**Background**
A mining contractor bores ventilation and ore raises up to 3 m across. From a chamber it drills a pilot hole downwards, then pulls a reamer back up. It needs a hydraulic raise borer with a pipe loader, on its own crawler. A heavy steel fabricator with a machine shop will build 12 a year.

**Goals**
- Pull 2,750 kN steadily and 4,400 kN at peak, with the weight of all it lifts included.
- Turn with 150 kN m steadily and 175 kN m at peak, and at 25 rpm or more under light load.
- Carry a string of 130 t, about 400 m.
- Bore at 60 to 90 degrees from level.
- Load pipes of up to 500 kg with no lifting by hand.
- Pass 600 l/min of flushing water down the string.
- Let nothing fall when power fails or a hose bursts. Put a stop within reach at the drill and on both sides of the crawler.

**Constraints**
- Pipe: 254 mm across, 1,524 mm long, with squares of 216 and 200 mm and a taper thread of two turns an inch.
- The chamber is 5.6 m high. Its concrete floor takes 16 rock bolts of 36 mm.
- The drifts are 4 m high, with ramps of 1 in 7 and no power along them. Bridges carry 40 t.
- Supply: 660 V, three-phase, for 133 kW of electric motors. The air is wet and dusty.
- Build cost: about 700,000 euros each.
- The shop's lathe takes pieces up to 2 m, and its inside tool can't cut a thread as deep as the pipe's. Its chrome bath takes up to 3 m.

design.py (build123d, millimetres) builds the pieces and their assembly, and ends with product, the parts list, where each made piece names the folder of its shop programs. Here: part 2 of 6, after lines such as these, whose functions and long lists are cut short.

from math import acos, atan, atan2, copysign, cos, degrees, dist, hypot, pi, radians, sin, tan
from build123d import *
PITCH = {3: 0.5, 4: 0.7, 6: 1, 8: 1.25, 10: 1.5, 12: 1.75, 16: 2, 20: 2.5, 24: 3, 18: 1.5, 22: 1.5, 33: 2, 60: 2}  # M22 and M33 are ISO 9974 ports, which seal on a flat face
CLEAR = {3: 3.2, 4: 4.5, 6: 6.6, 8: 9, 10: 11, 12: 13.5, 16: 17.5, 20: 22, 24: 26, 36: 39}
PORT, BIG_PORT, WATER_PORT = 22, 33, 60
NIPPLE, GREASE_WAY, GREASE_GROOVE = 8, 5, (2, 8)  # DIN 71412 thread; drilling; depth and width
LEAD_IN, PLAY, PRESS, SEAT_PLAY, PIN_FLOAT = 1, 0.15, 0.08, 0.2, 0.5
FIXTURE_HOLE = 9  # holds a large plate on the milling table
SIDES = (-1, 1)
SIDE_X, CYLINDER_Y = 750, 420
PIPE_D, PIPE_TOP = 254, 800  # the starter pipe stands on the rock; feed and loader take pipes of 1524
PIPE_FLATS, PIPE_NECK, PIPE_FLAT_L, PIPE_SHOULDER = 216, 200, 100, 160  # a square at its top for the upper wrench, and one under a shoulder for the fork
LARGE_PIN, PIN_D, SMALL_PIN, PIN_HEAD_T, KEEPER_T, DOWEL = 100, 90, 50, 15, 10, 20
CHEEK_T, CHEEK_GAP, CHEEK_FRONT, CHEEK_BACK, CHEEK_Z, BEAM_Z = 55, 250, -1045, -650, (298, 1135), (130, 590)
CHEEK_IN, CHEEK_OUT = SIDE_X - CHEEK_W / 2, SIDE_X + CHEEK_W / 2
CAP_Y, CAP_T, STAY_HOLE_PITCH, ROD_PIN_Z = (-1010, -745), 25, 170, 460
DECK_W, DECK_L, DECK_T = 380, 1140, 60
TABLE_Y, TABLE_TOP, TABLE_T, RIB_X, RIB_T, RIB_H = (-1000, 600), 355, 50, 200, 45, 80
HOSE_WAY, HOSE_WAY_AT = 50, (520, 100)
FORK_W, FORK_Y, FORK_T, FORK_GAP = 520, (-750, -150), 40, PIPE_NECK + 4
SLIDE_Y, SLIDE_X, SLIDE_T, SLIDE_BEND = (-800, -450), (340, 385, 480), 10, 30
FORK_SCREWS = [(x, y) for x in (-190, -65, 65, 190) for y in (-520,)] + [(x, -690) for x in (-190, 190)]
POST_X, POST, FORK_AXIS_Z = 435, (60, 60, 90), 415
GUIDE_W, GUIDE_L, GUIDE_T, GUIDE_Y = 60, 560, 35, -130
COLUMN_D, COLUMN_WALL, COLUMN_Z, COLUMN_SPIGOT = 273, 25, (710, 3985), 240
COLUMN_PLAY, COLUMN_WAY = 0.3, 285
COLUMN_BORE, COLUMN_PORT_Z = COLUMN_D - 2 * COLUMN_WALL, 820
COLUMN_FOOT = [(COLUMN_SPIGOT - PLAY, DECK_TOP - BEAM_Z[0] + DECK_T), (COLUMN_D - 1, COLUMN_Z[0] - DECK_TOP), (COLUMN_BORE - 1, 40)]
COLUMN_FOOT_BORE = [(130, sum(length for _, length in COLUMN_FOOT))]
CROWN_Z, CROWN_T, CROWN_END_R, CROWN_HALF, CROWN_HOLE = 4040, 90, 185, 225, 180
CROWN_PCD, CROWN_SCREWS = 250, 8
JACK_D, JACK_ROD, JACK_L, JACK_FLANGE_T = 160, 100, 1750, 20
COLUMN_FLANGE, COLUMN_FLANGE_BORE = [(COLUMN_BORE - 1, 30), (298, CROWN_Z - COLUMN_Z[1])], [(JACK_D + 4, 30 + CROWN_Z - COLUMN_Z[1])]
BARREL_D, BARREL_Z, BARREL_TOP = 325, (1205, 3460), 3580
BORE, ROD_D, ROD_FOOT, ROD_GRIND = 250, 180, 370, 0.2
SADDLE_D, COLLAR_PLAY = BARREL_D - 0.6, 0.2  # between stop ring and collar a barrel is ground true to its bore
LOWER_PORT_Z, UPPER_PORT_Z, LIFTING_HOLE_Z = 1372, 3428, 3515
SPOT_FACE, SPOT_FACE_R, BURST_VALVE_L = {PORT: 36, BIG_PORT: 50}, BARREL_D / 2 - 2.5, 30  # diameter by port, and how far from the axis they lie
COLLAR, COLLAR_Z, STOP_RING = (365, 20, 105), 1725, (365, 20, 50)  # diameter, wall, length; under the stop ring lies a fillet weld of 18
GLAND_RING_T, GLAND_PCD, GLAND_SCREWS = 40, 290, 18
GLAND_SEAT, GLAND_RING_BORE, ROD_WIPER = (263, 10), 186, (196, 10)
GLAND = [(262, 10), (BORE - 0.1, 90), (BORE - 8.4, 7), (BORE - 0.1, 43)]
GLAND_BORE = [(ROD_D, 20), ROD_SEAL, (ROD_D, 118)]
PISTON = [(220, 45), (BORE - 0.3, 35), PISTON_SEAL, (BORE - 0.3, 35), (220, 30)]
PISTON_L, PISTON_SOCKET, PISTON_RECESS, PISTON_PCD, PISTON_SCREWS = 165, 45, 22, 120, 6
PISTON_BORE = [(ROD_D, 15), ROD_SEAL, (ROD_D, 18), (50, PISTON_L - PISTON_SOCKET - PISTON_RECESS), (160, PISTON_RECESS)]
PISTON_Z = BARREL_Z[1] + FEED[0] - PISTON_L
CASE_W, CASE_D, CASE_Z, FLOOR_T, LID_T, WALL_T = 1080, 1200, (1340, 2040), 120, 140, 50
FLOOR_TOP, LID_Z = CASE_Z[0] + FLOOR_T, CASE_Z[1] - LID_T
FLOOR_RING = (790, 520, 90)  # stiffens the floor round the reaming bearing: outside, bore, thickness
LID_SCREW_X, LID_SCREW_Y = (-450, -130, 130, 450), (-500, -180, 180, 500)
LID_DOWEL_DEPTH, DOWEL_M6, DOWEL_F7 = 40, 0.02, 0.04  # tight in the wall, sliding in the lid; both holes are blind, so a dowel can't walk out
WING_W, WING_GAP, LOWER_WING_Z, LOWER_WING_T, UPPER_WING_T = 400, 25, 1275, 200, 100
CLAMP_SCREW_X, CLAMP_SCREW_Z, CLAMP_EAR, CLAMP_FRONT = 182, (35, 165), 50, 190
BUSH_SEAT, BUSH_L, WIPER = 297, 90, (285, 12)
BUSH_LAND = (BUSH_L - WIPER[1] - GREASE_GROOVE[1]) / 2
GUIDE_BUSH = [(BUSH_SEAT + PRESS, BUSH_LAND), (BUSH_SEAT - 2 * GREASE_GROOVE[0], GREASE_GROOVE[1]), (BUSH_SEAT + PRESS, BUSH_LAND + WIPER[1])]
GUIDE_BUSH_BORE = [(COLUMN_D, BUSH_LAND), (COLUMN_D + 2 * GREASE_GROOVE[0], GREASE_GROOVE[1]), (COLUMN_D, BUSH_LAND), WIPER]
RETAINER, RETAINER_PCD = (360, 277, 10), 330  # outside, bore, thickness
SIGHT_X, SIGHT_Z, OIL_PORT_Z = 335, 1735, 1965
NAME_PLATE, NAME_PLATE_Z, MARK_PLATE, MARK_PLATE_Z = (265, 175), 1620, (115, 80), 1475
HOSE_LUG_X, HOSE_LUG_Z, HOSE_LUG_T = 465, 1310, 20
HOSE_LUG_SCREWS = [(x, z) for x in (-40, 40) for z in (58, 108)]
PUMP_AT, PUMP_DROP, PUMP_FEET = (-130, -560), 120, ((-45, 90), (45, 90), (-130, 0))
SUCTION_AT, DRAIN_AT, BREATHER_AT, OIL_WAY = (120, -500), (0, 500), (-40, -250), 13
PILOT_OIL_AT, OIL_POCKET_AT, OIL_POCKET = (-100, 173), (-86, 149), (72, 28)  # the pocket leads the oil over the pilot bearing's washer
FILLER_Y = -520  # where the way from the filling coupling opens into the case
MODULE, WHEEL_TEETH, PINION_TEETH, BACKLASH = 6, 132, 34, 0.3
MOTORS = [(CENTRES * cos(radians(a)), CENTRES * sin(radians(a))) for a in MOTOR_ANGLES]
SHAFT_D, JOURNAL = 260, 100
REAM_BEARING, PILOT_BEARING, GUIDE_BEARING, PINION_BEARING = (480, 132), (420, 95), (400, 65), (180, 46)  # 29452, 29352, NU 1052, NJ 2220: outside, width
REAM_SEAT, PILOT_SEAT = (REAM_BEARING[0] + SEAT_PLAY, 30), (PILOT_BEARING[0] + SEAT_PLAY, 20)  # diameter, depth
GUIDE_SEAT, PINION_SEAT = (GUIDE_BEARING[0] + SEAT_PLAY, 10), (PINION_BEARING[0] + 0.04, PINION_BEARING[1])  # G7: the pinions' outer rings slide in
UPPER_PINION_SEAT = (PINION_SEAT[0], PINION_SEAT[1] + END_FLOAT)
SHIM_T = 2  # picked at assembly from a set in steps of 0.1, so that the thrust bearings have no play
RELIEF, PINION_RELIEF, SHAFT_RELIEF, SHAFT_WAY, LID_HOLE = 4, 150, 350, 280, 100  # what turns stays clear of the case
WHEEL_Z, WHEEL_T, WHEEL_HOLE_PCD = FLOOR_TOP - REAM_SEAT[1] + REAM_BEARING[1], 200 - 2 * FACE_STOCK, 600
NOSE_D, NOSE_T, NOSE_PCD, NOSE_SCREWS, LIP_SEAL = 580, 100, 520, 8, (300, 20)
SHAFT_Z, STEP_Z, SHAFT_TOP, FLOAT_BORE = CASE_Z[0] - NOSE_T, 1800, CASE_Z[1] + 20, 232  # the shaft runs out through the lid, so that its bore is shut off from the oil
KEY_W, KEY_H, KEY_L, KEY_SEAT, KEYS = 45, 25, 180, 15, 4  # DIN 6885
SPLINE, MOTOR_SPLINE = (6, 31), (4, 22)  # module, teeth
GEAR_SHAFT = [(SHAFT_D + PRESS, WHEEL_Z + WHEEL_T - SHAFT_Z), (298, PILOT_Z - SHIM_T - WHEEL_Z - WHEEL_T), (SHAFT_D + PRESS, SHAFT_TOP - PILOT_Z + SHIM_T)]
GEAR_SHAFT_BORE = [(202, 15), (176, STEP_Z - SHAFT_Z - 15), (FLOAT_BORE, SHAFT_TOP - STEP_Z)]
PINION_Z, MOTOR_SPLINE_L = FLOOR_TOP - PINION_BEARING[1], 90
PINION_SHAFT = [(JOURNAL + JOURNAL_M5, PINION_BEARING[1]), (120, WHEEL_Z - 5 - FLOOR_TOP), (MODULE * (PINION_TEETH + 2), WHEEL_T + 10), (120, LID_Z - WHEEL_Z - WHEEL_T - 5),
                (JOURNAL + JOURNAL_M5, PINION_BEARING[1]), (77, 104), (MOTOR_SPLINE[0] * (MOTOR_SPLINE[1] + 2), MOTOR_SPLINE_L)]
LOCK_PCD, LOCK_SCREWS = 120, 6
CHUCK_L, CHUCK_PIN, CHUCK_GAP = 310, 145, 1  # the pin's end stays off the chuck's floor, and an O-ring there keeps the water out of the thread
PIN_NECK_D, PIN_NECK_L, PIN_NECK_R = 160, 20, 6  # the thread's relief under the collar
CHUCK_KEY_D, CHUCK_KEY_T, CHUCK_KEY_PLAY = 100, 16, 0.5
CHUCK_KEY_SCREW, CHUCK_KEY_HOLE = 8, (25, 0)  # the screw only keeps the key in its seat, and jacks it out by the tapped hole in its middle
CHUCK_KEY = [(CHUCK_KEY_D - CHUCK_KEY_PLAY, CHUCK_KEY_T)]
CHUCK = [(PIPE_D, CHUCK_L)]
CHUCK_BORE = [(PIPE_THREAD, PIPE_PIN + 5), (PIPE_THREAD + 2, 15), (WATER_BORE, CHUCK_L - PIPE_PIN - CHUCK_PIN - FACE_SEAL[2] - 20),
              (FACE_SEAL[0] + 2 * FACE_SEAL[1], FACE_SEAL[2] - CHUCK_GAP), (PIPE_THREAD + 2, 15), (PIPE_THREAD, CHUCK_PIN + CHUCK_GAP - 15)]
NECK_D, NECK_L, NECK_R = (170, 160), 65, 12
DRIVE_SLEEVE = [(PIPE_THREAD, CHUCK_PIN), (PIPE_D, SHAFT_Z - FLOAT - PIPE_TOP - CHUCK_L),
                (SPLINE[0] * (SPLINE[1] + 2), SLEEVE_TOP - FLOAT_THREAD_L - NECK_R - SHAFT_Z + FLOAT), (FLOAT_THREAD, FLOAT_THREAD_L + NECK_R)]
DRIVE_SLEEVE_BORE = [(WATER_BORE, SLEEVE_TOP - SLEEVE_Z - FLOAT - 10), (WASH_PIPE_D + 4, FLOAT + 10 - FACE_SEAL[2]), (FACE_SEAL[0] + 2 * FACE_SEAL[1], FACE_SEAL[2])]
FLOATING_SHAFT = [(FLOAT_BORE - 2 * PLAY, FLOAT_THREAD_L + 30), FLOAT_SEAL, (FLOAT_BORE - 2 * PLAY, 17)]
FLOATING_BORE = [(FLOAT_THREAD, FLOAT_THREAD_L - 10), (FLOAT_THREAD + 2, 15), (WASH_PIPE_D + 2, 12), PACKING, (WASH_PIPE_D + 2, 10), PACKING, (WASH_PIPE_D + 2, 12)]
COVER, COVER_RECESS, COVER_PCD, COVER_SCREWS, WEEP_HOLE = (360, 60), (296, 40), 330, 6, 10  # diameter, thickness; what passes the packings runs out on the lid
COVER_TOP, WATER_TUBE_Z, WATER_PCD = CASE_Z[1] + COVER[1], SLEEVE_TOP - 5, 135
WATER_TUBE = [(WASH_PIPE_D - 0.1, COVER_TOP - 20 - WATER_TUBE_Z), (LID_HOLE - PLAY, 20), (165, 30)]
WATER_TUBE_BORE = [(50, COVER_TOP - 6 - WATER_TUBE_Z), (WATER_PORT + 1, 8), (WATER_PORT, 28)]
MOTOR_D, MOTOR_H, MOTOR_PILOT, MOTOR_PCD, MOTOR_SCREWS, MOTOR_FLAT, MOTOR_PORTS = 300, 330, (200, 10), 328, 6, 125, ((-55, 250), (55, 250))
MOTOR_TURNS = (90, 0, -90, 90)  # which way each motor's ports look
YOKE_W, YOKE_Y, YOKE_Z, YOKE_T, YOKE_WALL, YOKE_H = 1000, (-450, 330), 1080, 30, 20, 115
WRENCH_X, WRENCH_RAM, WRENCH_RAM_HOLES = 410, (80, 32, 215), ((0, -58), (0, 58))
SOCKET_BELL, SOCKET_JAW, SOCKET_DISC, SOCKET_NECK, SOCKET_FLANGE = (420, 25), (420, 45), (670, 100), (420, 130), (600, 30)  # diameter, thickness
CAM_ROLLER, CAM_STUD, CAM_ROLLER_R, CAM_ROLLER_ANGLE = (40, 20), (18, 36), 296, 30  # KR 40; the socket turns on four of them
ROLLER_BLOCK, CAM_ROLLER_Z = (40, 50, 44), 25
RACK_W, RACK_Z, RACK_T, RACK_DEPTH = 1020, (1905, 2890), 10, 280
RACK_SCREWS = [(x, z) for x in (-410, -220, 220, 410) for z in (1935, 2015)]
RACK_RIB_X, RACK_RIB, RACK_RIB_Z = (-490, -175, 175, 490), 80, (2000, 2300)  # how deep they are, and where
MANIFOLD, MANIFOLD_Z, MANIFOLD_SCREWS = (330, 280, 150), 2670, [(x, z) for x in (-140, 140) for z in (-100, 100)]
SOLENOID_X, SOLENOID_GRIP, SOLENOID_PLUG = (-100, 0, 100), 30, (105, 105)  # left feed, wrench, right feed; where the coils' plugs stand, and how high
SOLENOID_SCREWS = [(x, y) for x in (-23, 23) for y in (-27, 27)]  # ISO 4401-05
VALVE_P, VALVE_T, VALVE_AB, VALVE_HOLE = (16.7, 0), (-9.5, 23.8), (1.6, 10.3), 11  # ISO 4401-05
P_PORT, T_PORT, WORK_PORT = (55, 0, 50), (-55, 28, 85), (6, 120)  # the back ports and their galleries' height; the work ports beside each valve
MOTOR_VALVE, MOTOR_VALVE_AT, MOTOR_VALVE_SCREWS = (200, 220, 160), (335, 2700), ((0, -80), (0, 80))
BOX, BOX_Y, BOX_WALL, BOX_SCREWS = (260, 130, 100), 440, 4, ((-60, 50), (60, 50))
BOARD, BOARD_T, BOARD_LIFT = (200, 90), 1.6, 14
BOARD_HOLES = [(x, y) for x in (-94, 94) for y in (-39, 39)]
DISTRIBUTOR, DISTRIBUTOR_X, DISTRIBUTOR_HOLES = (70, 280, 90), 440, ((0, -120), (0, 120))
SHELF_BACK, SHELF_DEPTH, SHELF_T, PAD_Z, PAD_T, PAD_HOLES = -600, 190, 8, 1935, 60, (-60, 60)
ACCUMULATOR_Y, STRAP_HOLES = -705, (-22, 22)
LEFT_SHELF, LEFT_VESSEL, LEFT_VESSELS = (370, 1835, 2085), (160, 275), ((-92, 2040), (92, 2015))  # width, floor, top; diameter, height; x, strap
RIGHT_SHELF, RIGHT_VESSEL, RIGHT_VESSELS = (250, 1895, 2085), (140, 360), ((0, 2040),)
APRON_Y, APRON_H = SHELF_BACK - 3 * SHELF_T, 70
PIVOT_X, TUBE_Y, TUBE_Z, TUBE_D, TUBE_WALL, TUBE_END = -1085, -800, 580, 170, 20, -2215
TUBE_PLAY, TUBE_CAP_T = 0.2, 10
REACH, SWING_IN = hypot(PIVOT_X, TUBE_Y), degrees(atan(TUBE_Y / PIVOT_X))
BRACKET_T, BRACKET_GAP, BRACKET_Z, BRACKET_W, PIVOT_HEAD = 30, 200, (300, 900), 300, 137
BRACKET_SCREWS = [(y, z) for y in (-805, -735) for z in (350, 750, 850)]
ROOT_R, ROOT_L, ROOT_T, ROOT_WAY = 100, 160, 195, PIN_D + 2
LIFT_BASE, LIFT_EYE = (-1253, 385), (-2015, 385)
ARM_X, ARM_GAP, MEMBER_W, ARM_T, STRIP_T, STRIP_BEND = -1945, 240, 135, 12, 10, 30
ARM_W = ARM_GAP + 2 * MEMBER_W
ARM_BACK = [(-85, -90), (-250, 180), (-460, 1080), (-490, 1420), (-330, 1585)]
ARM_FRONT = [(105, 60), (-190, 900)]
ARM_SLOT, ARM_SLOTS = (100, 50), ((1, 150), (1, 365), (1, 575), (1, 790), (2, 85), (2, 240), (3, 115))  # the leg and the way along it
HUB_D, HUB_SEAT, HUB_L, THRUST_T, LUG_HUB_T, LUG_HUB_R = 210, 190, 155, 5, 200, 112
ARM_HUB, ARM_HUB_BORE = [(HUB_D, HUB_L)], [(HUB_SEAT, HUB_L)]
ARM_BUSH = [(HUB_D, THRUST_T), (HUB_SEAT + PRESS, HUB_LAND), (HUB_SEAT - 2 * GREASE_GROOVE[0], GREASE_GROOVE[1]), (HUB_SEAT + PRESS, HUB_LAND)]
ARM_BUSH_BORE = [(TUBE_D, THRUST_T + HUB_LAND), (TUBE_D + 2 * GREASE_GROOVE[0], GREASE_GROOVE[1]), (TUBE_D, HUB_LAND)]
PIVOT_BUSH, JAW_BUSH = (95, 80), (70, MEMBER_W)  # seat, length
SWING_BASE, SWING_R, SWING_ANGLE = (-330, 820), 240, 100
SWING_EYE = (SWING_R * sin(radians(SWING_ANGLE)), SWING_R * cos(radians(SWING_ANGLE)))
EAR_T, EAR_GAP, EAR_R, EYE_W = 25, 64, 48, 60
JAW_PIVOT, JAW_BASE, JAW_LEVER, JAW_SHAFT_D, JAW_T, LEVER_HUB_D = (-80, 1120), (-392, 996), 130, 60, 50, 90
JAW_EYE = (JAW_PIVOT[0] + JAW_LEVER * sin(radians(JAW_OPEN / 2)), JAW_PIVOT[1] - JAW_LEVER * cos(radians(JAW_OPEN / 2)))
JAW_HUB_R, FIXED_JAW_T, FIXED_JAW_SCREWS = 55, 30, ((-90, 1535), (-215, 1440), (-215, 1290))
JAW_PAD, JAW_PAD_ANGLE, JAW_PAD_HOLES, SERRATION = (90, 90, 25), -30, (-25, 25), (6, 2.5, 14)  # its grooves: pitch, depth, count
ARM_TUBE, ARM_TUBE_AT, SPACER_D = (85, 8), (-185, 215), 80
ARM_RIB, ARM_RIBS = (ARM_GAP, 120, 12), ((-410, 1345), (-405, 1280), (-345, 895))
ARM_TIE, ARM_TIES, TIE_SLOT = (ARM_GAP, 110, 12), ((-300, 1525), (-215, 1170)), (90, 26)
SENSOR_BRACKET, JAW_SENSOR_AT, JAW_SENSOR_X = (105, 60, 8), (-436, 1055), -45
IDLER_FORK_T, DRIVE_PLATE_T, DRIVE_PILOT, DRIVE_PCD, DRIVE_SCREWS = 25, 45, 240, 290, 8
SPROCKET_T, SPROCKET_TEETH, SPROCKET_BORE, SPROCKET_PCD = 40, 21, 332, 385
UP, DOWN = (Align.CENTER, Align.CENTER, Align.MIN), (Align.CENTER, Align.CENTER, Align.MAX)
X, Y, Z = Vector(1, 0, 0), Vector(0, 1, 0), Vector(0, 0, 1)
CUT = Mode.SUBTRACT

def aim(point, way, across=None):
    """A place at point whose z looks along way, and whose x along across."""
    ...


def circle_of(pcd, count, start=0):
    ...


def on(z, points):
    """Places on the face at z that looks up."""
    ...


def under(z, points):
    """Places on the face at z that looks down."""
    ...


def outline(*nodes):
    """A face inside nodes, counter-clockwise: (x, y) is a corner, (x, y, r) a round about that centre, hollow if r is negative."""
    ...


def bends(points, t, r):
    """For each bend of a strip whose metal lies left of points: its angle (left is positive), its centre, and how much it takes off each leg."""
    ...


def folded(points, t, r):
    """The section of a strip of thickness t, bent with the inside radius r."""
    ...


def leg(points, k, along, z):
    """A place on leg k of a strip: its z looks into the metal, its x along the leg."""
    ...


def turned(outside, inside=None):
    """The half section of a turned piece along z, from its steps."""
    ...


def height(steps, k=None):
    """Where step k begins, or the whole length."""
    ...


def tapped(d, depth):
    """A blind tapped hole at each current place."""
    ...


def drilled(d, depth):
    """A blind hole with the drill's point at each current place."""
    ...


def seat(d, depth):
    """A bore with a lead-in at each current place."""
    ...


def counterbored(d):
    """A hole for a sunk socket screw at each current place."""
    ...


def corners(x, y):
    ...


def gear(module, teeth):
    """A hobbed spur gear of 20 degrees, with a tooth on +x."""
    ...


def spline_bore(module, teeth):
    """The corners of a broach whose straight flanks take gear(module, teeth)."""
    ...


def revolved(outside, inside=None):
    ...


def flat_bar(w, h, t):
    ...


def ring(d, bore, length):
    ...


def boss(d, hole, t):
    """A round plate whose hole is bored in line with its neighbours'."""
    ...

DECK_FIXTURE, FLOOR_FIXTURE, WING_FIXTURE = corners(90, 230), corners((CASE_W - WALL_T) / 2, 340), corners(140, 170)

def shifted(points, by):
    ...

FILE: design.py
SLIDE_FOLD = [(-SLIDE_X[2], 0), (-SLIDE_X[1], 0), (20 - SLIDE_X[0], FORK_T), (SLIDE_X[0] - 20, FORK_T), (SLIDE_X[1], 0), (SLIDE_X[2], 0)]


def make_fork_slide():
    with BuildPart() as slide:
        extrude(folded(SLIDE_FOLD, SLIDE_T, SLIDE_BEND), SLIDE_Y[1] - SLIDE_Y[0])
        with Locations(*[aim((x, FORK_T, SLIDE_Y[1] - y), Y) for x, y in FORK_SCREWS]):
            Hole(CLEAR[20] / 2)
    return slide.part


def make_slide_post():
    w, d, h = POST
    with BuildPart() as post:
        Box(w, d, h, align=UP)
        with Locations(aim((0, 0, FORK_AXIS_Z - TABLE_TOP - SLIDE_T), Y)):
            Hole(CLEAR[20] / 2)
    return post.part


def make_fork_guide():
    return flat_bar(GUIDE_W, GUIDE_L, GUIDE_T)


# ---- Columns and crown
def make_column():  # too long for the chrome bath: where the bushes run it is ground and greased, and only above that painted
    with BuildPart() as column:
        add(ring(COLUMN_D - COLUMN_PLAY, COLUMN_BORE, COLUMN_Z[1] - COLUMN_Z[0]))
        with Locations(aim((COLUMN_D / 2, 0, COLUMN_PORT_Z - COLUMN_Z[0]), X)):
            Cylinder(HOSE_WAY / 2, 2 * COLUMN_WALL, align=DOWN, mode=CUT)  # for the jack's hoses
    return column.part


def make_column_foot():
    with BuildPart() as foot:
        revolve(turned(COLUMN_FOOT, COLUMN_FOOT_BORE), Axis.Z)
        with Locations(aim((0, 0, ROD_PIN_Z - BEAM_Z[0] + DECK_T), X)):
            Hole(PIN_D / 2)
    return foot.part


def make_column_flange():
    with BuildPart() as flange:
        revolve(turned(COLUMN_FLANGE, COLUMN_FLANGE_BORE), Axis.Z)
        with Locations(*on(height(COLUMN_FLANGE), circle_of(CROWN_PCD, CROWN_SCREWS, 22.5))):
            tapped(20, 36)
    return flange.part


CROWN_HOLES = [(s * SIDE_X + x, y) for s in SIDES for x, y in circle_of(CROWN_PCD, CROWN_SCREWS, 22.5)]


def make_crown():
    with BuildPart() as crown:
        extrude(outline((-SIDE_X, 0, CROWN_END_R), (0, -CROWN_HALF), (SIDE_X, 0, CROWN_END_R), (0, CROWN_HALF)), CROWN_T)
        Hole(CROWN_HOLE / 2)
        with Locations(*[(s * SIDE_X, 0) for s in SIDES]):
            Hole(JACK_D / 2 + 2)
        with Locations(*CROWN_HOLES):
            Hole(CLEAR[20] / 2)
    return crown.part


# ---- Feed cylinders
GLAND_HOLES = circle_of(GLAND_PCD, GLAND_SCREWS, 10)
BARREL_PORTS = {port: aim(way * SPOT_FACE_R + Z * (z - BARREL_Z[0]), way, Z * way.X) for port, way, z in ((BIG_PORT, X, LOWER_PORT_Z), (PORT, -X, UPPER_PORT_Z))}


def make_barrel():  # too long for the lathe: barrel and rod have no lead-in, and the seals go on over a sleeve
    with BuildPart() as barrel:
        with BuildSketch():
            Circle(BARREL_D / 2)
            Circle(BORE / 2, mode=CUT)
        extrude(amount=BARREL_Z[1] - BARREL_Z[0])
        with BuildSketch(Plane.XY.offset(LOWER_WING_Z - BARREL_Z[0])):
            Circle(BARREL_D / 2)
            Circle(SADDLE_D / 2, mode=CUT)
        extrude(amount=COLLAR_Z - LOWER_WING_Z, mode=CUT)
        with Locations(*under(0, GLAND_HOLES)):
            tapped(20, 36)
        for port, place in BARREL_PORTS.items():
            with Locations(place):
                Cylinder(SPOT_FACE[port] / 2, 10, align=UP, mode=CUT)
                Cylinder(port / 2, 60, align=DOWN, mode=CUT)
    return barrel.part


def make_barrel_cap():
    with BuildPart() as cap:
        Cylinder(BARREL_D / 2, BARREL_TOP - BARREL_Z[1], align=UP)
        Hole(BIG_PORT / 2)
        with Locations(aim((0, -BARREL_D / 2, LIFTING_HOLE_Z - BARREL_Z[1]), -Y)):
            tapped(24, 40)
    return cap.part


def make_barrel_collar():
    return ring(COLLAR[0], COLLAR[0] - 2 * COLLAR[1], COLLAR[2])


def make_stop_ring():
    return ring(STOP_RING[0], STOP_RING[0] - 2 * STOP_RING[1], STOP_RING[2])


def make_shelf_pad():
    face = SHELF_BACK + CYLINDER_Y
    with BuildPart() as pad:
        with BuildSketch():
            with Locations((0, face)):
                Rectangle(150, 45, align=(Align.CENTER, Align.MIN))
            Circle(BARREL_D / 2, mode=CUT)
        extrude(amount=PAD_T)
        with Locations(*[aim((x, face, PAD_T / 2), -Y) for x in PAD_HOLES]):
            tapped(10, 14)
    return pad.part


def make_gland():
    return revolved(GLAND, GLAND_BORE)


def make_gland_ring():
    with BuildPart() as gland_ring:
        Cylinder(BARREL_D / 2 + 5, GLAND_RING_T, align=UP)
        Hole(GLAND_RING_BORE / 2)
        with Locations((0, 0, GLAND_RING_T)):
            seat(*GLAND_SEAT)
            Cylinder(ROD_WIPER[0] / 2, GLAND_SEAT[1] + ROD_WIPER[1], align=DOWN, mode=CUT)
        with Locations(*GLAND_HOLES):
            Hole(CLEAR[20] / 2)
    return gland_ring.part


def make_piston():
    with BuildPart() as piston:
        revolve(turned(PISTON, PISTON_BORE), Axis.Z)
        with Locations(*circle_of(PISTON_PCD, PISTON_SCREWS)):
            Hole(CLEAR[20] / 2)
    return piston.part


ROD_L = PISTON_Z + PISTON_SOCKET - ROD_FOOT


def make_piston_rod():
    with BuildPart() as rod:
        Cylinder((ROD_D - ROD_GRIND) / 2, ROD_L, align=UP)
        with Locations(*on(ROD_L, circle_of(PISTON_PCD, PISTON_SCREWS))):
            tapped(20, 40)
        with Locations(aim((0, 0, ROD_PIN_Z - ROD_FOOT), X)):
            Hole(PIN_D / 2)
    return rod.part


# ---- Gear case
WALL_H = LID_Z - FLOOR_TOP
LID_HOLES = [(x, s * (CASE_D - WALL_T) / 2) for s in SIDES for x in LID_SCREW_X] + [(s * (CASE_W - WALL_T) / 2, y) for s in SIDES for y in LID_SCREW_Y]
NOSE_HOLES = circle_of(NOSE_PCD, NOSE_SCREWS, 22.5)
WRENCH_SCREWS = [(s * WRENCH_X + x, y) for s in SIDES for x, y in WRENCH_RAM_HOLES]
LUG_SCREWS = [(s * HOSE_LUG_X + x, HOSE_LUG_Z + z) for s in SIDES for x, z in HOSE_LUG_SCREWS]
NAME_HOLES = [(a * (NAME_PLATE[0] / 2 - 12), b * (NAME_PLATE[1] / 2 - 12)) for a in SIDES for b in SIDES]
MARK_HOLES = [(a * (MARK_PLATE[0] / 2 - 12), 0) for a in SIDES]
PLATE_SCREWS = shifted(NAME_HOLES, (0, NAME_PLATE_Z)) + shifted(MARK_HOLES, (0, MARK_PLATE_Z))
WATER_HOLES, RETAINER_HOLES, COVER_HOLES = circle_of(WATER_PCD, 4, 45), circle_of(RETAINER_PCD, 4, 45), circle_of(COVER_PCD, COVER_SCREWS, 30)
JACKING_HOLES = corners((CASE_W - WALL_T) / 2, 340)  # screws in them lift the lid off the walls, and eye bolts carry it
LID_DOWELS = [(s * (CASE_W - WALL_T) / 2, 0) for s in SIDES]
DISTRIBUTOR_SCREWS = [(s * DISTRIBUTOR_X + x, y) for s in SIDES for x, y in DISTRIBUTOR_HOLES]
MOTOR_HOLES = [p for at, turn in zip(MOTORS, MOTOR_TURNS) for p in shifted(circle_of(MOTOR_PCD, MOTOR_SCREWS, turn), at)]


def make_case_floor():
    with BuildPart() as floor:
        Box(CASE_W, CASE_D, FLOOR_T, align=UP)
        Hole(SHAFT_RELIEF / 2)
        with Locations((0, 0, FLOOR_T)):
            seat(*REAM_SEAT)
        with Locations(*on(FLOOR_T, MOTORS)):
            seat(*PINION_SEAT)
            Cylinder(PINION_RELIEF / 2, PINION_BEARING[1] + RELIEF, align=DOWN, mode=CUT)
        with Locations(*under(0, [(0, 0)])):
            seat(*GUIDE_SEAT)
        with Locations(*under(0, NOSE_HOLES)):
            tapped(20, 36)
        with Locations(*under(0, WRENCH_SCREWS), *[aim((x, -CASE_D / 2, z - CASE_Z[0]), -Y) for x, z in LUG_SCREWS]):
            tapped(12, 24)
        with Locations(*under(0, shifted(PUMP_FEET, PUMP_AT))):
            tapped(8, 18)
        with Locations(*under(0, [SUCTION_AT, DRAIN_AT])):
            tapped(PORT, 18)
            Hole(12 / 2)
        with Locations(*FLOOR_FIXTURE):  # the walls close them
            Hole(FIXTURE_HOLE / 2)
    return floor.part


def make_floor_ring():
    return ring(*FLOOR_RING)


def case_wall(width, screws):
    with BuildPart() as wall:
        Box(width, WALL_H, WALL_T, align=(Align.CENTER, Align.MIN, Align.MIN))
        with Locations(*[aim((u, WALL_H, WALL_T / 2), Y) for u in screws]):
            tapped(24, 48)
    return wall.part


def make_case_side():
    with BuildPart() as wall:
        add(case_wall(CASE_D - 2 * WALL_T, LID_SCREW_Y))
        with Locations(aim((0, WALL_H, WALL_T / 2), Y)):
            Cylinder(DOWEL / 2, LID_DOWEL_DEPTH + 3, align=DOWN, mode=CUT)
    return wall.part


def make_case_front():
    with BuildPart() as wall:
        add(case_wall(CASE_W, LID_SCREW_X))
        with Locations(*[(s * SIGHT_X, SIGHT_Z - FLOOR_TOP) for s in SIDES]):
            Hole(BIG_PORT / 2)
        with Locations(*on(WALL_T, shifted(PLATE_SCREWS, (0, -FLOOR_TOP)))):
            tapped(6, 12)
    return wall.part


SENSOR_Z = WHEEL_Z + WHEEL_T / 2


def make_case_rear():
    with BuildPart() as wall:
        add(case_wall(CASE_W, LID_SCREW_X))
        with Locations((0, SENSOR_Z - FLOOR_TOP)):
            Hole(18 / 2)
    return wall.part


def make_lid():  # lid, nose ring and motors sit on flange sealant, which isn't drawn
    with BuildPart() as lid:
        Box(CASE_W, CASE_D, LID_T, align=UP)
        Hole(SHAFT_WAY / 2)
        with Locations(*MOTORS):
            Hole(LID_HOLE / 2)
        with Locations(*under(0, [(0, 0)])):
            seat(*PILOT_SEAT)
        with Locations(*under(0, [OIL_POCKET_AT])):
            Cylinder(OIL_POCKET[0] / 2, OIL_POCKET[1], align=DOWN, mode=CUT)
        with Locations((0, 0, LID_T)):
            seat(*LIP_SEAL)
        with Locations(*under(0, MOTORS)):
            seat(*UPPER_PINION_SEAT)
            Cylinder(PINION_RELIEF / 2, PINION_BEARING[1] + RELIEF, align=DOWN, mode=CUT)
        with Locations(*on(LID_T, MOTORS)):
            seat(MOTOR_PILOT[0], MOTOR_PILOT[1] + 1)
        with Locations(*LID_HOLES):
            Hole(CLEAR[24] / 2)
        with Locations(*JACKING_HOLES):
            Hole(24 / 2)
        with Locations(*under(0, LID_DOWELS)):
            Cylinder((DOWEL + DOWEL_F7) / 2, LID_DOWEL_DEPTH + 3, align=DOWN, mode=CUT)
        with Locations(*on(LID_T, MOTOR_HOLES), *[aim((x, CASE_D / 2, z - LID_Z), Y) for x, z in RACK_SCREWS]):
            tapped(16, 32)
        with Locations(*on(LID_T, COVER_HOLES + DISTRIBUTOR_SCREWS)):
            tapped(12, 24)
        with Locations(*[aim((x, copysign(CASE_D / 2, y), OIL_PORT_Z - LID_Z), Y * y) for x, y in MOTORS]):
            tapped(PORT, 18)
            Cylinder(14 / 2, CASE_D / 2 + MOTORS[0][1], align=DOWN, mode=CUT)  # oil to the pinions' upper bearings
        with Locations(*on(LID_T, [PILOT_OIL_AT, BREATHER_AT])):
            tapped(PORT, 18)
            Hole(OIL_WAY / 2)
        with Locations(aim((0, -CASE_D / 2, OIL_PORT_Z - LID_Z), -Y)):
            tapped(PORT, 18)
            Cylinder(14 / 2, CASE_D / 2 + FILLER_Y, align=DOWN, mode=CUT)
        with Locations(*under(0, [(0, FILLER_Y)])):
            Cylinder(25 / 2, OIL_PORT_Z - LID_Z + 15, align=DOWN, mode=CUT)
    return lid.part


SADDLES = [(0, s * CYLINDER_Y) for s in SIDES]
WING_NIPPLE = aim((WING_W / 2, 0, BUSH_LAND + GREASE_GROOVE[1] / 2 - BUSH_L), X)  # from the face that the bush is flush with


def wing(t, shape):
    with BuildPart() as plate:
        extrude(shape, t)
        with Locations(*SADDLES):
            Hole(SADDLE_D / 2)
        Hole(COLUMN_WAY / 2)
        with Locations((0, 0, t)):
            seat(BUSH_SEAT, BUSH_L)
        with Locations(*on(t, RETAINER_HOLES)):
            tapped(10, 18)
        with Locations(Pos(0, 0, t) * WING_NIPPLE):
            tapped(NIPPLE, 10)
            Cylinder(GREASE_WAY / 2, WING_W / 2, align=DOWN, mode=CUT)
        with Locations(*WING_FIXTURE):
            Hole(FIXTURE_HOLE / 2)
    return plate.part


WING_IN, WING_END = CASE_W / 2 - SIDE_X, CYLINDER_Y - WING_GAP
LOWER_WING = [(WING_IN, -WING_END), (WING_W / 2, -WING_END), (WING_W / 2, WING_END), (WING_IN, WING_END)]
UPPER_WING = [(WING_IN, -WING_END), (180, -WING_END), (0, 0, WING_W / 2), (180, WING_END), (WING_IN, WING_END)]


def make_lower_wing():  # drawn upside down: its bush goes in from below
    with BuildPart() as plate:
        add(wing(LOWER_WING_T, outline(*LOWER_WING)))
        with Locations(*[aim((a * CLAMP_SCREW_X, b * WING_END, z), Y * b) for a in SIDES for b in SIDES for z in CLAMP_SCREW_Z]):
            tapped(20, 36)
    return plate.part


def make_upper_wing():
    return wing(UPPER_WING_T, outline(*UPPER_WING))


def make_barrel_clamp():
    half, ear, body = WING_W / 2, -WING_GAP - CLAMP_EAR, CLAMP_SCREW_X - 17
    with BuildPart() as clamp:
        extrude(outline((-half, -WING_GAP), (-half, ear), (-body, ear), (15 - body, 15 - CLAMP_FRONT, 15), (body - 15, 15 - CLAMP_FRONT, 15), (body, ear), (half, ear), (half, -WING_GAP)), LOWER_WING_T)
        Hole(SADDLE_D / 2)
        with Locations(*[aim((s * CLAMP_SCREW_X, ear, z), -Y) for s in SIDES for z in CLAMP_SCREW_Z]):
            Hole(CLEAR[20] / 2)
    return clamp.part


def greased_bush(outside, inside):
    """A bush whose second step inside is a grease groove, fed from a like groove outside."""
    with BuildPart() as bush:
        revolve(turned(outside, inside), Axis.Z)
        with Locations(*[aim((0, 0, height(inside, 1) + GREASE_GROOVE[1] / 2), way) for way in (X, Y)]):
            Hole(GREASE_WAY / 2)
    return bush.part


def make_guide_bush():
    return greased_bush(GUIDE_BUSH, GUIDE_BUSH_BORE)


def make_retainer():
    with BuildPart() as retainer:
        add(ring(*RETAINER))
        with Locations(*RETAINER_HOLES):
            Hole(CLEAR[10] / 2)
    return retainer.part


def make_nose_ring():
    with BuildPart() as nose:
        Cylinder(NOSE_D / 2, NOSE_T, align=UP)
        Hole(SHAFT_WAY / 2)
        with Locations((0, 0, NOSE_T)):
            seat(GUIDE_SEAT[0], GUIDE_BEARING[1] - GUIDE_SEAT[1])
            Cylinder(SHAFT_RELIEF / 2, GUIDE_BEARING[1] - GUIDE_SEAT[1] + RELIEF, align=DOWN, mode=CUT)
        with Locations(*under(0, [(0, 0)])):
            seat(*LIP_SEAL)
        with Locations(*NOSE_HOLES):
            Hole(CLEAR[20] / 2)
    return nose.part


def make_hose_lug():
    with BuildPart() as lug:
        extrude(outline((0, 0, 42), (65, 45), (55, 118, 10), (-55, 118, 10), (-65, 45)), HOSE_LUG_T)
        Hole(24 / 2)  # the wrench's cross hose is tied to it
        with Locations(*HOSE_LUG_SCREWS):
            Hole(CLEAR[12] / 2)
    return lug.part


def label(size, holes):
    with BuildPart() as plate:
        with BuildSketch():
            RectangleRounded(*size, 4)
            with Locations(*holes):
                Circle(CLEAR[6] / 2, mode=CUT)
        extrude(amount=2)
    return plate.part


def make_name_plate():
    return label(NAME_PLATE, NAME_HOLES)


def make_mark_plate():
    return label(MARK_PLATE, MARK_HOLES)


# ---- Gearing and spindle
KEY_Z = WHEEL_Z + WHEEL_T / 2
KEY_PLACES = [aim((x, y, 0), (x, y, 0), Z) for x, y in circle_of(SHAFT_D - 2 * KEY_SEAT, KEYS)]

KEYWAY_SPAN = 2 * (SHAFT_D / 2 - KEY_SEAT + KEY_H + 0.4)


def make_gear_shaft():
    with BuildPart() as shaft:
        revolve(turned(GEAR_SHAFT, GEAR_SHAFT_BORE), Axis.Z)
        extrude(outline(*spline_bore(*SPLINE)), height(GEAR_SHAFT), mode=CUT)
        with BuildSketch(*[Plane(Pos(0, 0, KEY_Z - SHAFT_Z) * at) for at in KEY_PLACES]):
            SlotOverall(KEY_L, KEY_W)
        extrude(amount=2 * KEY_SEAT, mode=CUT)
    return shaft.part


def make_shim():
    return ring(GEAR_SHAFT[1][0], SHAFT_D + 1, SHIM_T)


def make_bull_gear():
    with BuildPart() as wheel:
        extrude(gear(MODULE, WHEEL_TEETH), WHEEL_T)
        with Locations((0, 0, WHEEL_T)):
            seat(SHAFT_D, WHEEL_T)
        with Locations(*under(0, [(0, 0)])):
            seat(SHAFT_D, LEAD_IN)
        with PolarLocations(0, KEYS // 2, angular_range=180):
            Box(KEYWAY_SPAN, KEY_W, WHEEL_T, align=UP, mode=CUT)
        with PolarLocations(WHEEL_HOLE_PCD / 2, 8, 22.5):
            Hole(100 / 2)
    return wheel.part


def toothed(steps, k, module, teeth):
    """The gaps between the teeth on step k."""
    with BuildSketch(Plane.XY.offset(height(steps, k))) as gaps:
        Circle(steps[k][0] / 2 + 1)
        add(gear(module, teeth), mode=CUT)
    return gaps.sketch


def make_pinion_shaft():
    with BuildPart() as shaft:
        revolve(turned(PINION_SHAFT), Axis.Z)
        extrude(toothed(PINION_SHAFT, 2, MODULE, PINION_TEETH), PINION_SHAFT[2][1], mode=CUT)
        extrude(toothed(PINION_SHAFT, 6, *MOTOR_SPLINE), MOTOR_SPLINE_L, mode=CUT)
        with Locations((0, 0, height(PINION_SHAFT))):
            tapped(16, 36)
    return shaft.part


LOCK_HOLES = circle_of(LOCK_PCD, LOCK_SCREWS)
NECKS = [(NECK_D[0], height(DRIVE_SLEEVE, 2)), (NECK_D[1], height(DRIVE_SLEEVE, 3) + NECK_R - NECK_L)]  # diameter, lower end


def make_floating_shaft():
    with BuildPart() as shaft:
        revolve(turned(FLOATING_SHAFT, FLOATING_BORE), Axis.Z)
        with Locations(*LOCK_HOLES):  # a pin spanner in them screws it home on the sleeve's end
            Hole(CLEAR[20] / 2)
    return shaft.part


def squared(length):
    """Mills the wrench's four flats, from z = 0 up."""
    with PolarLocations((PIPE_FLATS + 50) / 2, 4):
        Box(50, PIPE_D, length, align=UP, mode=CUT)


def on_flats(z):
    """A place on each of the wrench's flats: its z looks out of the flat, its x up."""
    return [aim((x, y, z), (x, y, 0), Z) for x, y in circle_of(PIPE_FLATS, 4)]


def make_chuck():
    with BuildPart() as chuck:
        revolve(turned(CHUCK, CHUCK_BORE), Axis.Z)
        squared(CHUCK_L)
        with Locations(*on_flats(CHUCK_L)):
            seat(CHUCK_KEY_D, CHUCK_KEY_T)
    return chuck.part


def make_chuck_key():
    with BuildPart() as key:
        revolve(turned(CHUCK_KEY), Axis.Z)
        Hole(CHUCK_KEY_SCREW / 2)
        with Locations((*CHUCK_KEY_HOLE, CHUCK_KEY_T)):
            counterbored(CHUCK_KEY_SCREW)
    return key.part


def make_drive_sleeve():
    with BuildPart() as sleeve:
        revolve(turned(DRIVE_SLEEVE, DRIVE_SLEEVE_BORE), Axis.Z)
        with BuildSketch(Plane.XZ):
            with Locations(*[(d / 2, z) for d, z in NECKS]):
                RectangleRounded(PIPE_D / 2, NECK_L, NECK_R, align=Align.MIN)
            with Locations((PIN_NECK_D / 2, CHUCK_PIN - PIN_NECK_L)):
                RectangleRounded(PIPE_D / 2, PIN_NECK_L, PIN_NECK_R, align=Align.MIN)
        revolve(axis=Axis.Z, mode=CUT)
        extrude(toothed(DRIVE_SLEEVE, 2, *SPLINE).moved(Pos(0, 0, NECK_L - NECK_R)), DRIVE_SLEEVE[2][1] - 2 * NECK_L + 3 * NECK_R, mode=CUT)
        squared(height(DRIVE_SLEEVE, 2))
        with Locations(*on_flats(CHUCK_PIN)):
            seat(CHUCK_KEY_D, CHUCK_KEY_T)
            with Locations((*CHUCK_KEY_HOLE, -CHUCK_KEY_T)):
                tapped(CHUCK_KEY_SCREW, 2 * CHUCK_KEY_SCREW)
        with Locations(*on(height(DRIVE_SLEEVE), LOCK_HOLES)):
            tapped(20, 44)
    return sleeve.part


def make_water_tube():
    with BuildPart() as tube:
        revolve(turned(WATER_TUBE, WATER_TUBE_BORE), Axis.Z)
        with Locations(*WATER_HOLES):
            Hole(CLEAR[12] / 2)
    return tube.part


def make_swivel_cover():  # its screws are tightened once the water tube has centred it in the packings
    with BuildPart() as cover:
        Cylinder(COVER[0] / 2, COVER[1], align=UP)
        Cylinder(COVER_RECESS[0] / 2, COVER_RECESS[1], align=UP, mode=CUT)
        with Locations((0, 0, COVER[1])):
            seat(LID_HOLE, COVER[1])
        with Locations(*COVER_HOLES):
            Hole(CLEAR[12] / 2)
        with Locations(*WATER_HOLES):
            Hole(12 / 2)
        with Locations(*[aim((x, y, WEEP_HOLE), (x, y, 0)) for x, y in circle_of(COVER[0], COVER_SCREWS)]):
            Cylinder(WEEP_HOLE / 2, COVER[0] - COVER_RECESS[0], align=DOWN, mode=CUT)
    return cover.part


# ---- Upper wrench: a socket on the chuck's square, which a yoke lowers over the pipe's
def make_yoke_floor():
    half, slot = YOKE_W / 2 - YOKE_WALL, SOCKET_NECK[0] / 2 + 8
    with BuildPart() as floor:
        extrude(outline((-half, YOKE_Y[0]), (half, YOKE_Y[0]), (half, YOKE_Y[1]), (slot, YOKE_Y[1]), (0, 0, -slot), (-slot, YOKE_Y[1]), (-half, YOKE_Y[1])), YOKE_T)
        with Locations(*[(s * WRENCH_X, 0) for s in SIDES]):
            Hole(CLEAR[20] / 2)
    return floor.part


def make_yoke_front():
    return flat_bar(YOKE_W, YOKE_H, YOKE_WALL)


def make_yoke_side():
    with BuildPart() as plate:
        extrude(outline((YOKE_Y[0], 0), (YOKE_Y[1], 0), (YOKE_Y[1], 60), (YOKE_Y[0] + 120, 220), (YOKE_Y[0], 220)), YOKE_WALL)
    return plate.part


def make_roller_block():
    with BuildPart() as post:
        Box(*ROLLER_BLOCK, align=UP)
        with Locations(aim((0, 0, CAM_ROLLER_Z), X)):
            Hole(CAM_STUD[0] / 2)
    return post.part


def socket_ring(d, t):
    with BuildPart() as plate:
        Cylinder(d / 2, t, align=UP)
        with BuildSketch():
            Circle(PIPE_D / 2 + 2)
            Rectangle(PIPE_FLATS + 3, PIPE_FLATS + 3, mode=Mode.INTERSECT)
        extrude(amount=t, mode=CUT)
    return plate.part


def make_socket_bell():
    return ring(SOCKET_BELL[0], PIPE_D + 10, SOCKET_BELL[1])


def make_socket_jaw():
    return socket_ring(*SOCKET_JAW)


def make_socket_disc():
    return socket_ring(*SOCKET_DISC)


def make_socket_neck():
    return socket_ring(*SOCKET_NECK)


def make_socket_flange():
    return ring(SOCKET_FLANGE[0], PIPE_D + 70, SOCKET_FLANGE[1])


# ---- Rack and shelves
RACK_MANIFOLD = shifted(MANIFOLD_SCREWS, (0, MANIFOLD_Z))
RACK_VALVES = [(s * MOTOR_VALVE_AT[0] + x, MOTOR_VALVE_AT[1] + z) for s in SIDES for x, z in MOTOR_VALVE_SCREWS]
BOX_FEET = [(x, BOX_Y - y) for x, y in BOX_SCREWS]


def make_rack_plate():
    with BuildPart() as rack:
        with BuildSketch():
            with Locations((0, sum(RACK_Z) / 2)):
                Rectangle(RACK_W, RACK_Z[1] - RACK_Z[0])
            with Locations((0, 2300)):
                with GridLocations(320, 0, 3, 1):
                    RectangleRounded(260, 440, 40, mode=CUT)
            with Locations((0, MANIFOLD_Z + 80)):
                RectangleRounded(200, 240, 20, mode=CUT)
            with Locations((0, MOTOR_VALVE_AT[1] + 10)):
                with GridLocations(2 * 232, 0, 2, 1):
                    RectangleRounded(100, 280, 20, mode=CUT)
                with GridLocations(2 * 430, 0, 2, 1):
                    RectangleRounded(90, 280, 20, mode=CUT)
            with Locations(*RACK_SCREWS, *RACK_MANIFOLD, *RACK_VALVES):
                Circle(CLEAR[16] / 2, mode=CUT)
            with Locations(*[(x, OIL_PORT_Z) for x, _ in MOTORS[2:]]):
                Circle(46 / 2, mode=CUT)
        extrude(amount=RACK_T)
    return rack.part


def make_rack_rib():
    with BuildPart() as rib:
        extrude(outline((0, RACK_Z[0]), (RACK_RIB / 2, RACK_Z[0]), *[(RACK_RIB, z) for z in RACK_RIB_Z], (RACK_T, RACK_Z[1]), (0, RACK_Z[1])), RACK_T)
    return rib.part


def make_rack_shelf():
    with BuildPart() as shelf:
        with BuildSketch():
            with Locations((0, CASE_D / 2 + 2 * RACK_T)):
                RectangleRounded(RACK_W, RACK_DEPTH, 10, align=(Align.CENTER, Align.MAX))
            with Locations(*BOX_FEET):
                Circle(CLEAR[10] / 2, mode=CUT)
        extrude(amount=RACK_T)
    return shelf.part


SOLENOID_HOLES = [p for x in SOLENOID_X for p in shifted(SOLENOID_SCREWS, (x, 0))]
WORK_PORTS = {(k, s): aim((x + WORK_PORT[0], s * MANIFOLD[1] / 2, WORK_PORT[1]), Y * s, Z if x else -Z) for k, x in enumerate(SOLENOID_X) for s in SIDES}
GALLERY_ENDS = [aim((s * MANIFOLD[0] / 2, y, z), X * s, Z) for s, (_, y, z) in ((1, P_PORT), (-1, T_PORT))]
BACK_PORTS = [aim((x, y, 0), -Z, -Y) for x, y, _ in (P_PORT, T_PORT)]
MANIFOLD_THREADS = [(16, 28, under(0, MANIFOLD_SCREWS)), (6, 14, on(MANIFOLD[2], SOLENOID_HOLES)), (PORT, 18, [*WORK_PORTS.values(), *GALLERY_ENDS]), (BIG_PORT, 24, BACK_PORTS)]
MANIFOLD_WAYS = [  # diameter, depth, places: a gallery each for pressure and tank, and from each valve a way to both of them and to its two work ports
    (20, MANIFOLD[0] / 2 + SOLENOID_X[2], GALLERY_ENDS), (20, P_PORT[2], BACK_PORTS[:1]), (20, T_PORT[2], BACK_PORTS[1:]), (12, MANIFOLD[1] / 2 - VALVE_AB[1], WORK_PORTS.values()),
    *[(VALVE_HOLE, MANIFOLD[2] - z, on(MANIFOLD[2], [(x + u, v) for x in SOLENOID_X]))
      for u, v, z in ((*VALVE_P, P_PORT[2]), (*VALVE_T, T_PORT[2]), *[(VALVE_AB[0], s * VALVE_AB[1], WORK_PORT[1]) for s in SIDES])]]


def make_manifold():
    with BuildPart() as block:
        Box(*MANIFOLD, align=UP)
        for d, depth, places in MANIFOLD_THREADS:
            with Locations(*places):
                Cylinder(d / 2, depth, align=DOWN, mode=CUT)
                drilled(d - PITCH[d], depth + 3 * PITCH[d])
        for d, depth, places in MANIFOLD_WAYS:
            with Locations(*places):
                drilled(d, depth)
    return block.part


def make_valve_board():
    with BuildPart() as board:
        with BuildSketch():
            Rectangle(*BOARD)
            with Locations(*BOARD_HOLES):
                Circle(CLEAR[3] / 2, mode=CUT)
        extrude(amount=BOARD_T)
    return board.part


def shelf_fold(size):
    return [(SHELF_BACK - SHELF_DEPTH, size[1]), (SHELF_BACK, size[1]), (SHELF_BACK, size[2])]


def vessel_shelf(size, vessels):
    width = size[0]
    with BuildPart() as shelf:
        extrude(folded(shelf_fold(size), SHELF_T, 2 * SHELF_T), width)
        with Locations(*[aim((ACCUMULATOR_Y, size[1], width / 2 + x), Y) for x, _ in vessels]):
            Hole(52 / 2)
        with Locations(*[aim((SHELF_BACK, PAD_Z + PAD_T / 2, width / 2 + x), X) for x in PAD_HOLES]):
            Hole(CLEAR[10] / 2)
        with Locations(*[aim((SHELF_BACK, z, width / 2 + x + u), X) for x, z in vessels for u in STRAP_HOLES]):
            Hole(CLEAR[8] / 2)
    return shelf.part


def make_left_shelf():
    return vessel_shelf(LEFT_SHELF, LEFT_VESSELS)


def make_right_shelf():
    return vessel_shelf(RIGHT_SHELF, RIGHT_VESSELS)


def make_shelf_gusset():
    tip, top = SHELF_BACK - SHELF_DEPTH + 10, RIGHT_SHELF[1]
    with BuildPart() as gusset:
        extrude(outline((tip, top), (tip, top - SHELF_T), (APRON_Y - SHELF_T, top - APRON_H), (APRON_Y, top - APRON_H), (APRON_Y, top)), SHELF_T)
    return gusset.part


def make_shelf_apron():
    return flat_bar(RIGHT_SHELF[0] - 2 * SHELF_T, APRON_H, SHELF_T)


# ---- Loader
def make_bracket_base():
    with BuildPart() as base:
        with BuildSketch():
            with Locations((TUBE_Y, sum(BRACKET_Z) / 2)):
                Rectangle(BRACKET_W, BRACKET_Z[1] - BRACKET_Z[0])
        extrude(amount=BRACKET_T)
        with Locations(*BRACKET_SCREWS):
            Hole(CLEAR[24] / 2)
    return base.part


def make_bracket_side():
    x, (low, high) = -CHEEK_OUT - BRACKET_T, BRACKET_Z
    with BuildPart() as plate:
        extrude(outline((x, low), (x, high), (-1100, high), (-1170, 660), (-1170, 560), (-1245, 560), (-1245, 445), (*LIFT_BASE, 52), (-1170, low)), BRACKET_T)
        with Locations((PIVOT_X, TUBE_Z, BRACKET_T)):
            seat(PIN_D, BRACKET_T)
        with Locations((*LIFT_BASE, BRACKET_T)):
            seat(SMALL_PIN, BRACKET_T)
    return plate.part


ROOT_FIXTURE = [(x, y) for x in (-120, 40) for y in (-65, 65)]


def make_tube_root():
    with BuildPart() as root:
        extrude(outline((0, 0, ROOT_R), (-ROOT_L, ROOT_R), (-ROOT_L, -ROOT_R)), ROOT_T)
        Hole(ROOT_WAY / 2)
        with Locations(*on(ROOT_T, [(0, 0)]), *under(0, [(0, 0)])):
            seat(*PIVOT_BUSH)
        with Locations(*ROOT_FIXTURE):
            Hole(FIXTURE_HOLE / 2)
    return root.part


TUBE_L = PIVOT_X - ROOT_L - TUBE_END


def make_loader_tube():
    with BuildPart() as tube:
        with BuildSketch():
            Circle((TUBE_D - TUBE_PLAY) / 2)
            Circle(TUBE_D / 2 - TUBE_WALL, mode=CUT)
        extrude(amount=TUBE_L)
        with Locations(aim((0, 0, ARM_X - TUBE_END), X)):
            Hole(SMALL_PIN / 2)
    return tube.part


def make_tube_cap():
    with BuildPart() as cap:
        Cylinder(TUBE_D / 2 - TUBE_WALL, TUBE_CAP_T, align=UP)
    return cap.part


HUB_FIXTURE = [(LUG_HUB_R - 25, 25 - LUG_HUB_R), (-58, 80), (-73, -73), (76, 64)]


def make_lug_hub():
    r = LUG_HUB_R
    with BuildPart() as hub:
        extrude(outline((-70, -r), (r, -r), (r, 55), (20, r - 60, 60), (75 - r, r - 75, 75), (-r, -70)), LUG_HUB_T)
        with Locations((0, 0, LUG_HUB_T)):
            seat(TUBE_D, LUG_HUB_T)
        with Locations(*HUB_FIXTURE):
            Hole(FIXTURE_HOLE / 2)
        with Locations(aim((0, 0, LUG_HUB_T / 2), X)):
            Hole(SMALL_PIN / 2)
    return hub.part


def make_swing_ear():
    with BuildPart() as ear:
        extrude(outline((LUG_HUB_R, 12 - LUG_HUB_R), (*SWING_EYE, EAR_R), (LUG_HUB_R, 45)), EAR_T)
        with Locations((*SWING_EYE, EAR_T)):
            seat(SMALL_PIN, EAR_T)
    return ear.part


def make_lift_ear():
    top = TUBE_Z - LUG_HUB_R
    with BuildPart() as ear:
        extrude(outline((*LIFT_EYE, EAR_R), (ARM_X + 60, top), (ARM_X - 90, top)), EAR_T)
        with Locations((*LIFT_EYE, EAR_T)):
            seat(SMALL_PIN, EAR_T)
    return ear.part


ARM_FOLD = ARM_BACK[::-1]
STRIP_W = MEMBER_W - 2 * ARM_T


def make_arm_side():
    knees = [(o.X, o.Y, STRIP_BEND + STRIP_T) for _, o, _ in bends(ARM_FOLD, STRIP_T, STRIP_BEND)]
    with BuildPart() as plate:
        extrude(outline(ARM_FOLD[0], *knees, ARM_FOLD[-1], (0, 0, 120), (120, 20), *ARM_FRONT, (*JAW_PIVOT, 62), (-110, 1215), (0, REACH, -PIPE_D / 2 - 12), (-25, 1490), (-25, ARM_FOLD[0][1])), ARM_T)
        Hole(HUB_D / 2)
        with Locations(*on(ARM_T, [SWING_BASE, JAW_BASE])):
            seat(SMALL_PIN, ARM_T)
        with Locations((*JAW_PIVOT, ARM_T)):
            seat(JAW_BUSH[0], ARM_T)
        with Locations(*FIXED_JAW_SCREWS):
            Hole(12 / 2)
    return plate.part


def make_arm_back():
    with BuildPart() as strip:
        extrude(folded(ARM_FOLD, STRIP_T, STRIP_BEND), STRIP_W)
        with BuildSketch(*[Plane(leg(ARM_BACK, k, along, STRIP_W / 2)) for k, along in ARM_SLOTS]):
            SlotOverall(*ARM_SLOT)
        extrude(amount=-STRIP_T, mode=CUT)
    return strip.part


def make_arm_front():
    return flat_bar(dist(*ARM_FRONT) - 60, STRIP_W, STRIP_T)


HUB_NIPPLE = aim((HUB_D / 2, 0, HUB_L / 2), X)


def make_arm_hub():
    with BuildPart() as hub:
        revolve(turned(ARM_HUB, ARM_HUB_BORE), Axis.Z)
        with Locations(HUB_NIPPLE):
            Cylinder(NIPPLE / 2, HUB_D / 2, align=DOWN, mode=CUT)
    return hub.part


def make_arm_bush():
    return greased_bush(ARM_BUSH, ARM_BUSH_BORE)


def make_arm_tube():
    return ring(ARM_TUBE[0], ARM_TUBE[0] - 2 * ARM_TUBE[1], ARM_GAP)


SPACER_L = (ARM_GAP - EYE_W) / 2 - 1


def make_pin_spacer():
    return boss(SPACER_D, SMALL_PIN, SPACER_L)


def make_arm_rib():
    with BuildPart() as rib:
        with BuildSketch():
            Rectangle(*ARM_RIB[:2])
            with GridLocations(ARM_GAP / 2, 0, 2, 1):
                Circle(50 / 2, mode=CUT)  # for the hoses
        extrude(amount=ARM_RIB[2])
    return rib.part


def make_arm_tie():
    return flat_bar(*ARM_TIE)


def make_slotted_tie():
    with BuildPart() as tie:
        with BuildSketch():
            Rectangle(*ARM_TIE[:2])
            RectangleRounded(*TIE_SLOT, 6, mode=CUT)
        extrude(amount=ARM_TIE[2])
    return tie.part


def make_sensor_bracket():
    with BuildPart() as bracket:
        with Locations((-ARM_GAP / 2 - JAW_SENSOR_X, 0)):
            Box(*SENSOR_BRACKET, align=(Align.MIN, Align.CENTER, Align.MIN))
        Hole(18 / 2)
    return bracket.part


def make_arm_pin():
    with BuildPart() as pin:
        revolve(turned([(SMALL_PIN - PLAY, ARM_W + 1)]), Axis.Z)
        with Locations(*on(ARM_W + 1, [(0, 0)]), *under(0, [(0, 0)])):
            tapped(12, 24)
    return pin.part


def make_fixed_jaw():
    with BuildPart() as jaw:
        extrude(outline((-250, 1240), (-95, 1240), (0, REACH, -PIPE_D / 2 - 0.5), (10, REACH + PIPE_D / 2 + 0.5), (30, 1500), (30, 1575), (-130, 1575), (-250, 1470)), FIXED_JAW_T)
        with Locations(*FIXED_JAW_SCREWS):
            Hole(CLEAR[12] / 2)
    return jaw.part


PAD_WAY = Vector(cos(radians(JAW_PAD_ANGLE)), sin(radians(JAW_PAD_ANGLE)))
PAD_SEAT = aim(Vector(0, REACH, JAW_T / 2) + PAD_WAY * (PIPE_D / 2 + 0.5 + JAW_PAD[2]), -PAD_WAY, Z.cross(PAD_WAY))


def make_moving_jaw():
    corner = lambda along, behind: tuple((PAD_SEAT * Pos(along, 0, -behind)).position)[:2]
    with BuildPart() as jaw:
        extrude(outline((*JAW_PIVOT, JAW_HUB_R), (90, 1160, 60), corner(-45, 55), corner(45, 40), corner(45, 0), corner(-75, 0), (20, 1185)), JAW_T)
        with Locations((*JAW_PIVOT, JAW_T)):
            seat(JAW_SHAFT_D, JAW_T)
        with Locations(aim((*JAW_PIVOT, JAW_T / 2), Y)):
            Cylinder(DOWEL / 2, 2 * JAW_HUB_R + 20, mode=CUT)
        with Locations(*[PAD_SEAT * Pos(u, 0) for u in JAW_PAD_HOLES]):
            tapped(10, 20)
    return jaw.part


def make_jaw_pad():
    with BuildPart() as pad:
        Box(*JAW_PAD, align=UP)
        with Locations(*on(JAW_PAD[2], [(u, 0) for u in JAW_PAD_HOLES])):
            counterbored(10)
        pitch, deep, count = SERRATION
        with BuildSketch(Plane.YZ):
            with Locations((0, JAW_PAD[2])):
                with GridLocations(pitch, 0, count, 1):
                    RegularPolygon(deep, 4)
        extrude(amount=JAW_PAD[0], both=True, mode=CUT)
    return pad.part


JAW_X = ARM_W / 2 + 1 + JAW_T / 2
JAW_SHAFT_L, DOWEL_X = 2 * JAW_X + JAW_T + 10, (-JAW_X, -85, 85, JAW_X)


def make_jaw_shaft():
    with BuildPart() as shaft:
        revolve(turned([(JAW_SHAFT_D - PLAY, JAW_SHAFT_L)]), Axis.Z)
        with Locations(*[aim((0, 0, JAW_SHAFT_L / 2 + x), Y) for x in DOWEL_X]):
            Hole(DOWEL / 2)
    return shaft.part


LEVER_HUB, LEVER_HUB_BORE = [(LEVER_HUB_D, ARM_GAP - 2)], [(JAW_SHAFT_D, ARM_GAP - 2)]


def make_lever_hub():
    with BuildPart() as hub:
        revolve(turned(LEVER_HUB, LEVER_HUB_BORE), Axis.Z)
        with Locations(*[aim((0, 0, height(LEVER_HUB) / 2 + x), Y) for x in DOWEL_X[1:3]]):
            Hole(DOWEL / 2)
    return hub.part


def make_spring_pin():  # ISO 8752, 20.5 across when free; drawn as fitted, a tenth into its holes
    wall, slit = 4, 2
    with BuildPart() as pin:
        revolve(turned([(DOWEL + 0.1, LEVER_HUB_D)], [(DOWEL - 2 * wall, LEVER_HUB_D)]), Axis.Z)
        with Locations((0, DOWEL / 2)):
            Box(slit, DOWEL, LEVER_HUB_D, align=UP, mode=CUT)
    return pin.part


def make_jaw_lever():
    with BuildPart() as lever:
        extrude(outline((*JAW_PIVOT, 66), (*JAW_EYE, EAR_R)), EAR_T)
        with Locations(JAW_PIVOT):
            Hole(LEVER_HUB_D / 2)
        with Locations((*JAW_EYE, EAR_T)):
            seat(SMALL_PIN, EAR_T)
    return lever.part


# ---- Crawler
DRIVE_HOLES = circle_of(DRIVE_PCD, DRIVE_SCREWS, 22.5)
SPROCKET_HOLES = circle_of(SPROCKET_PCD, DRIVE_SCREWS)
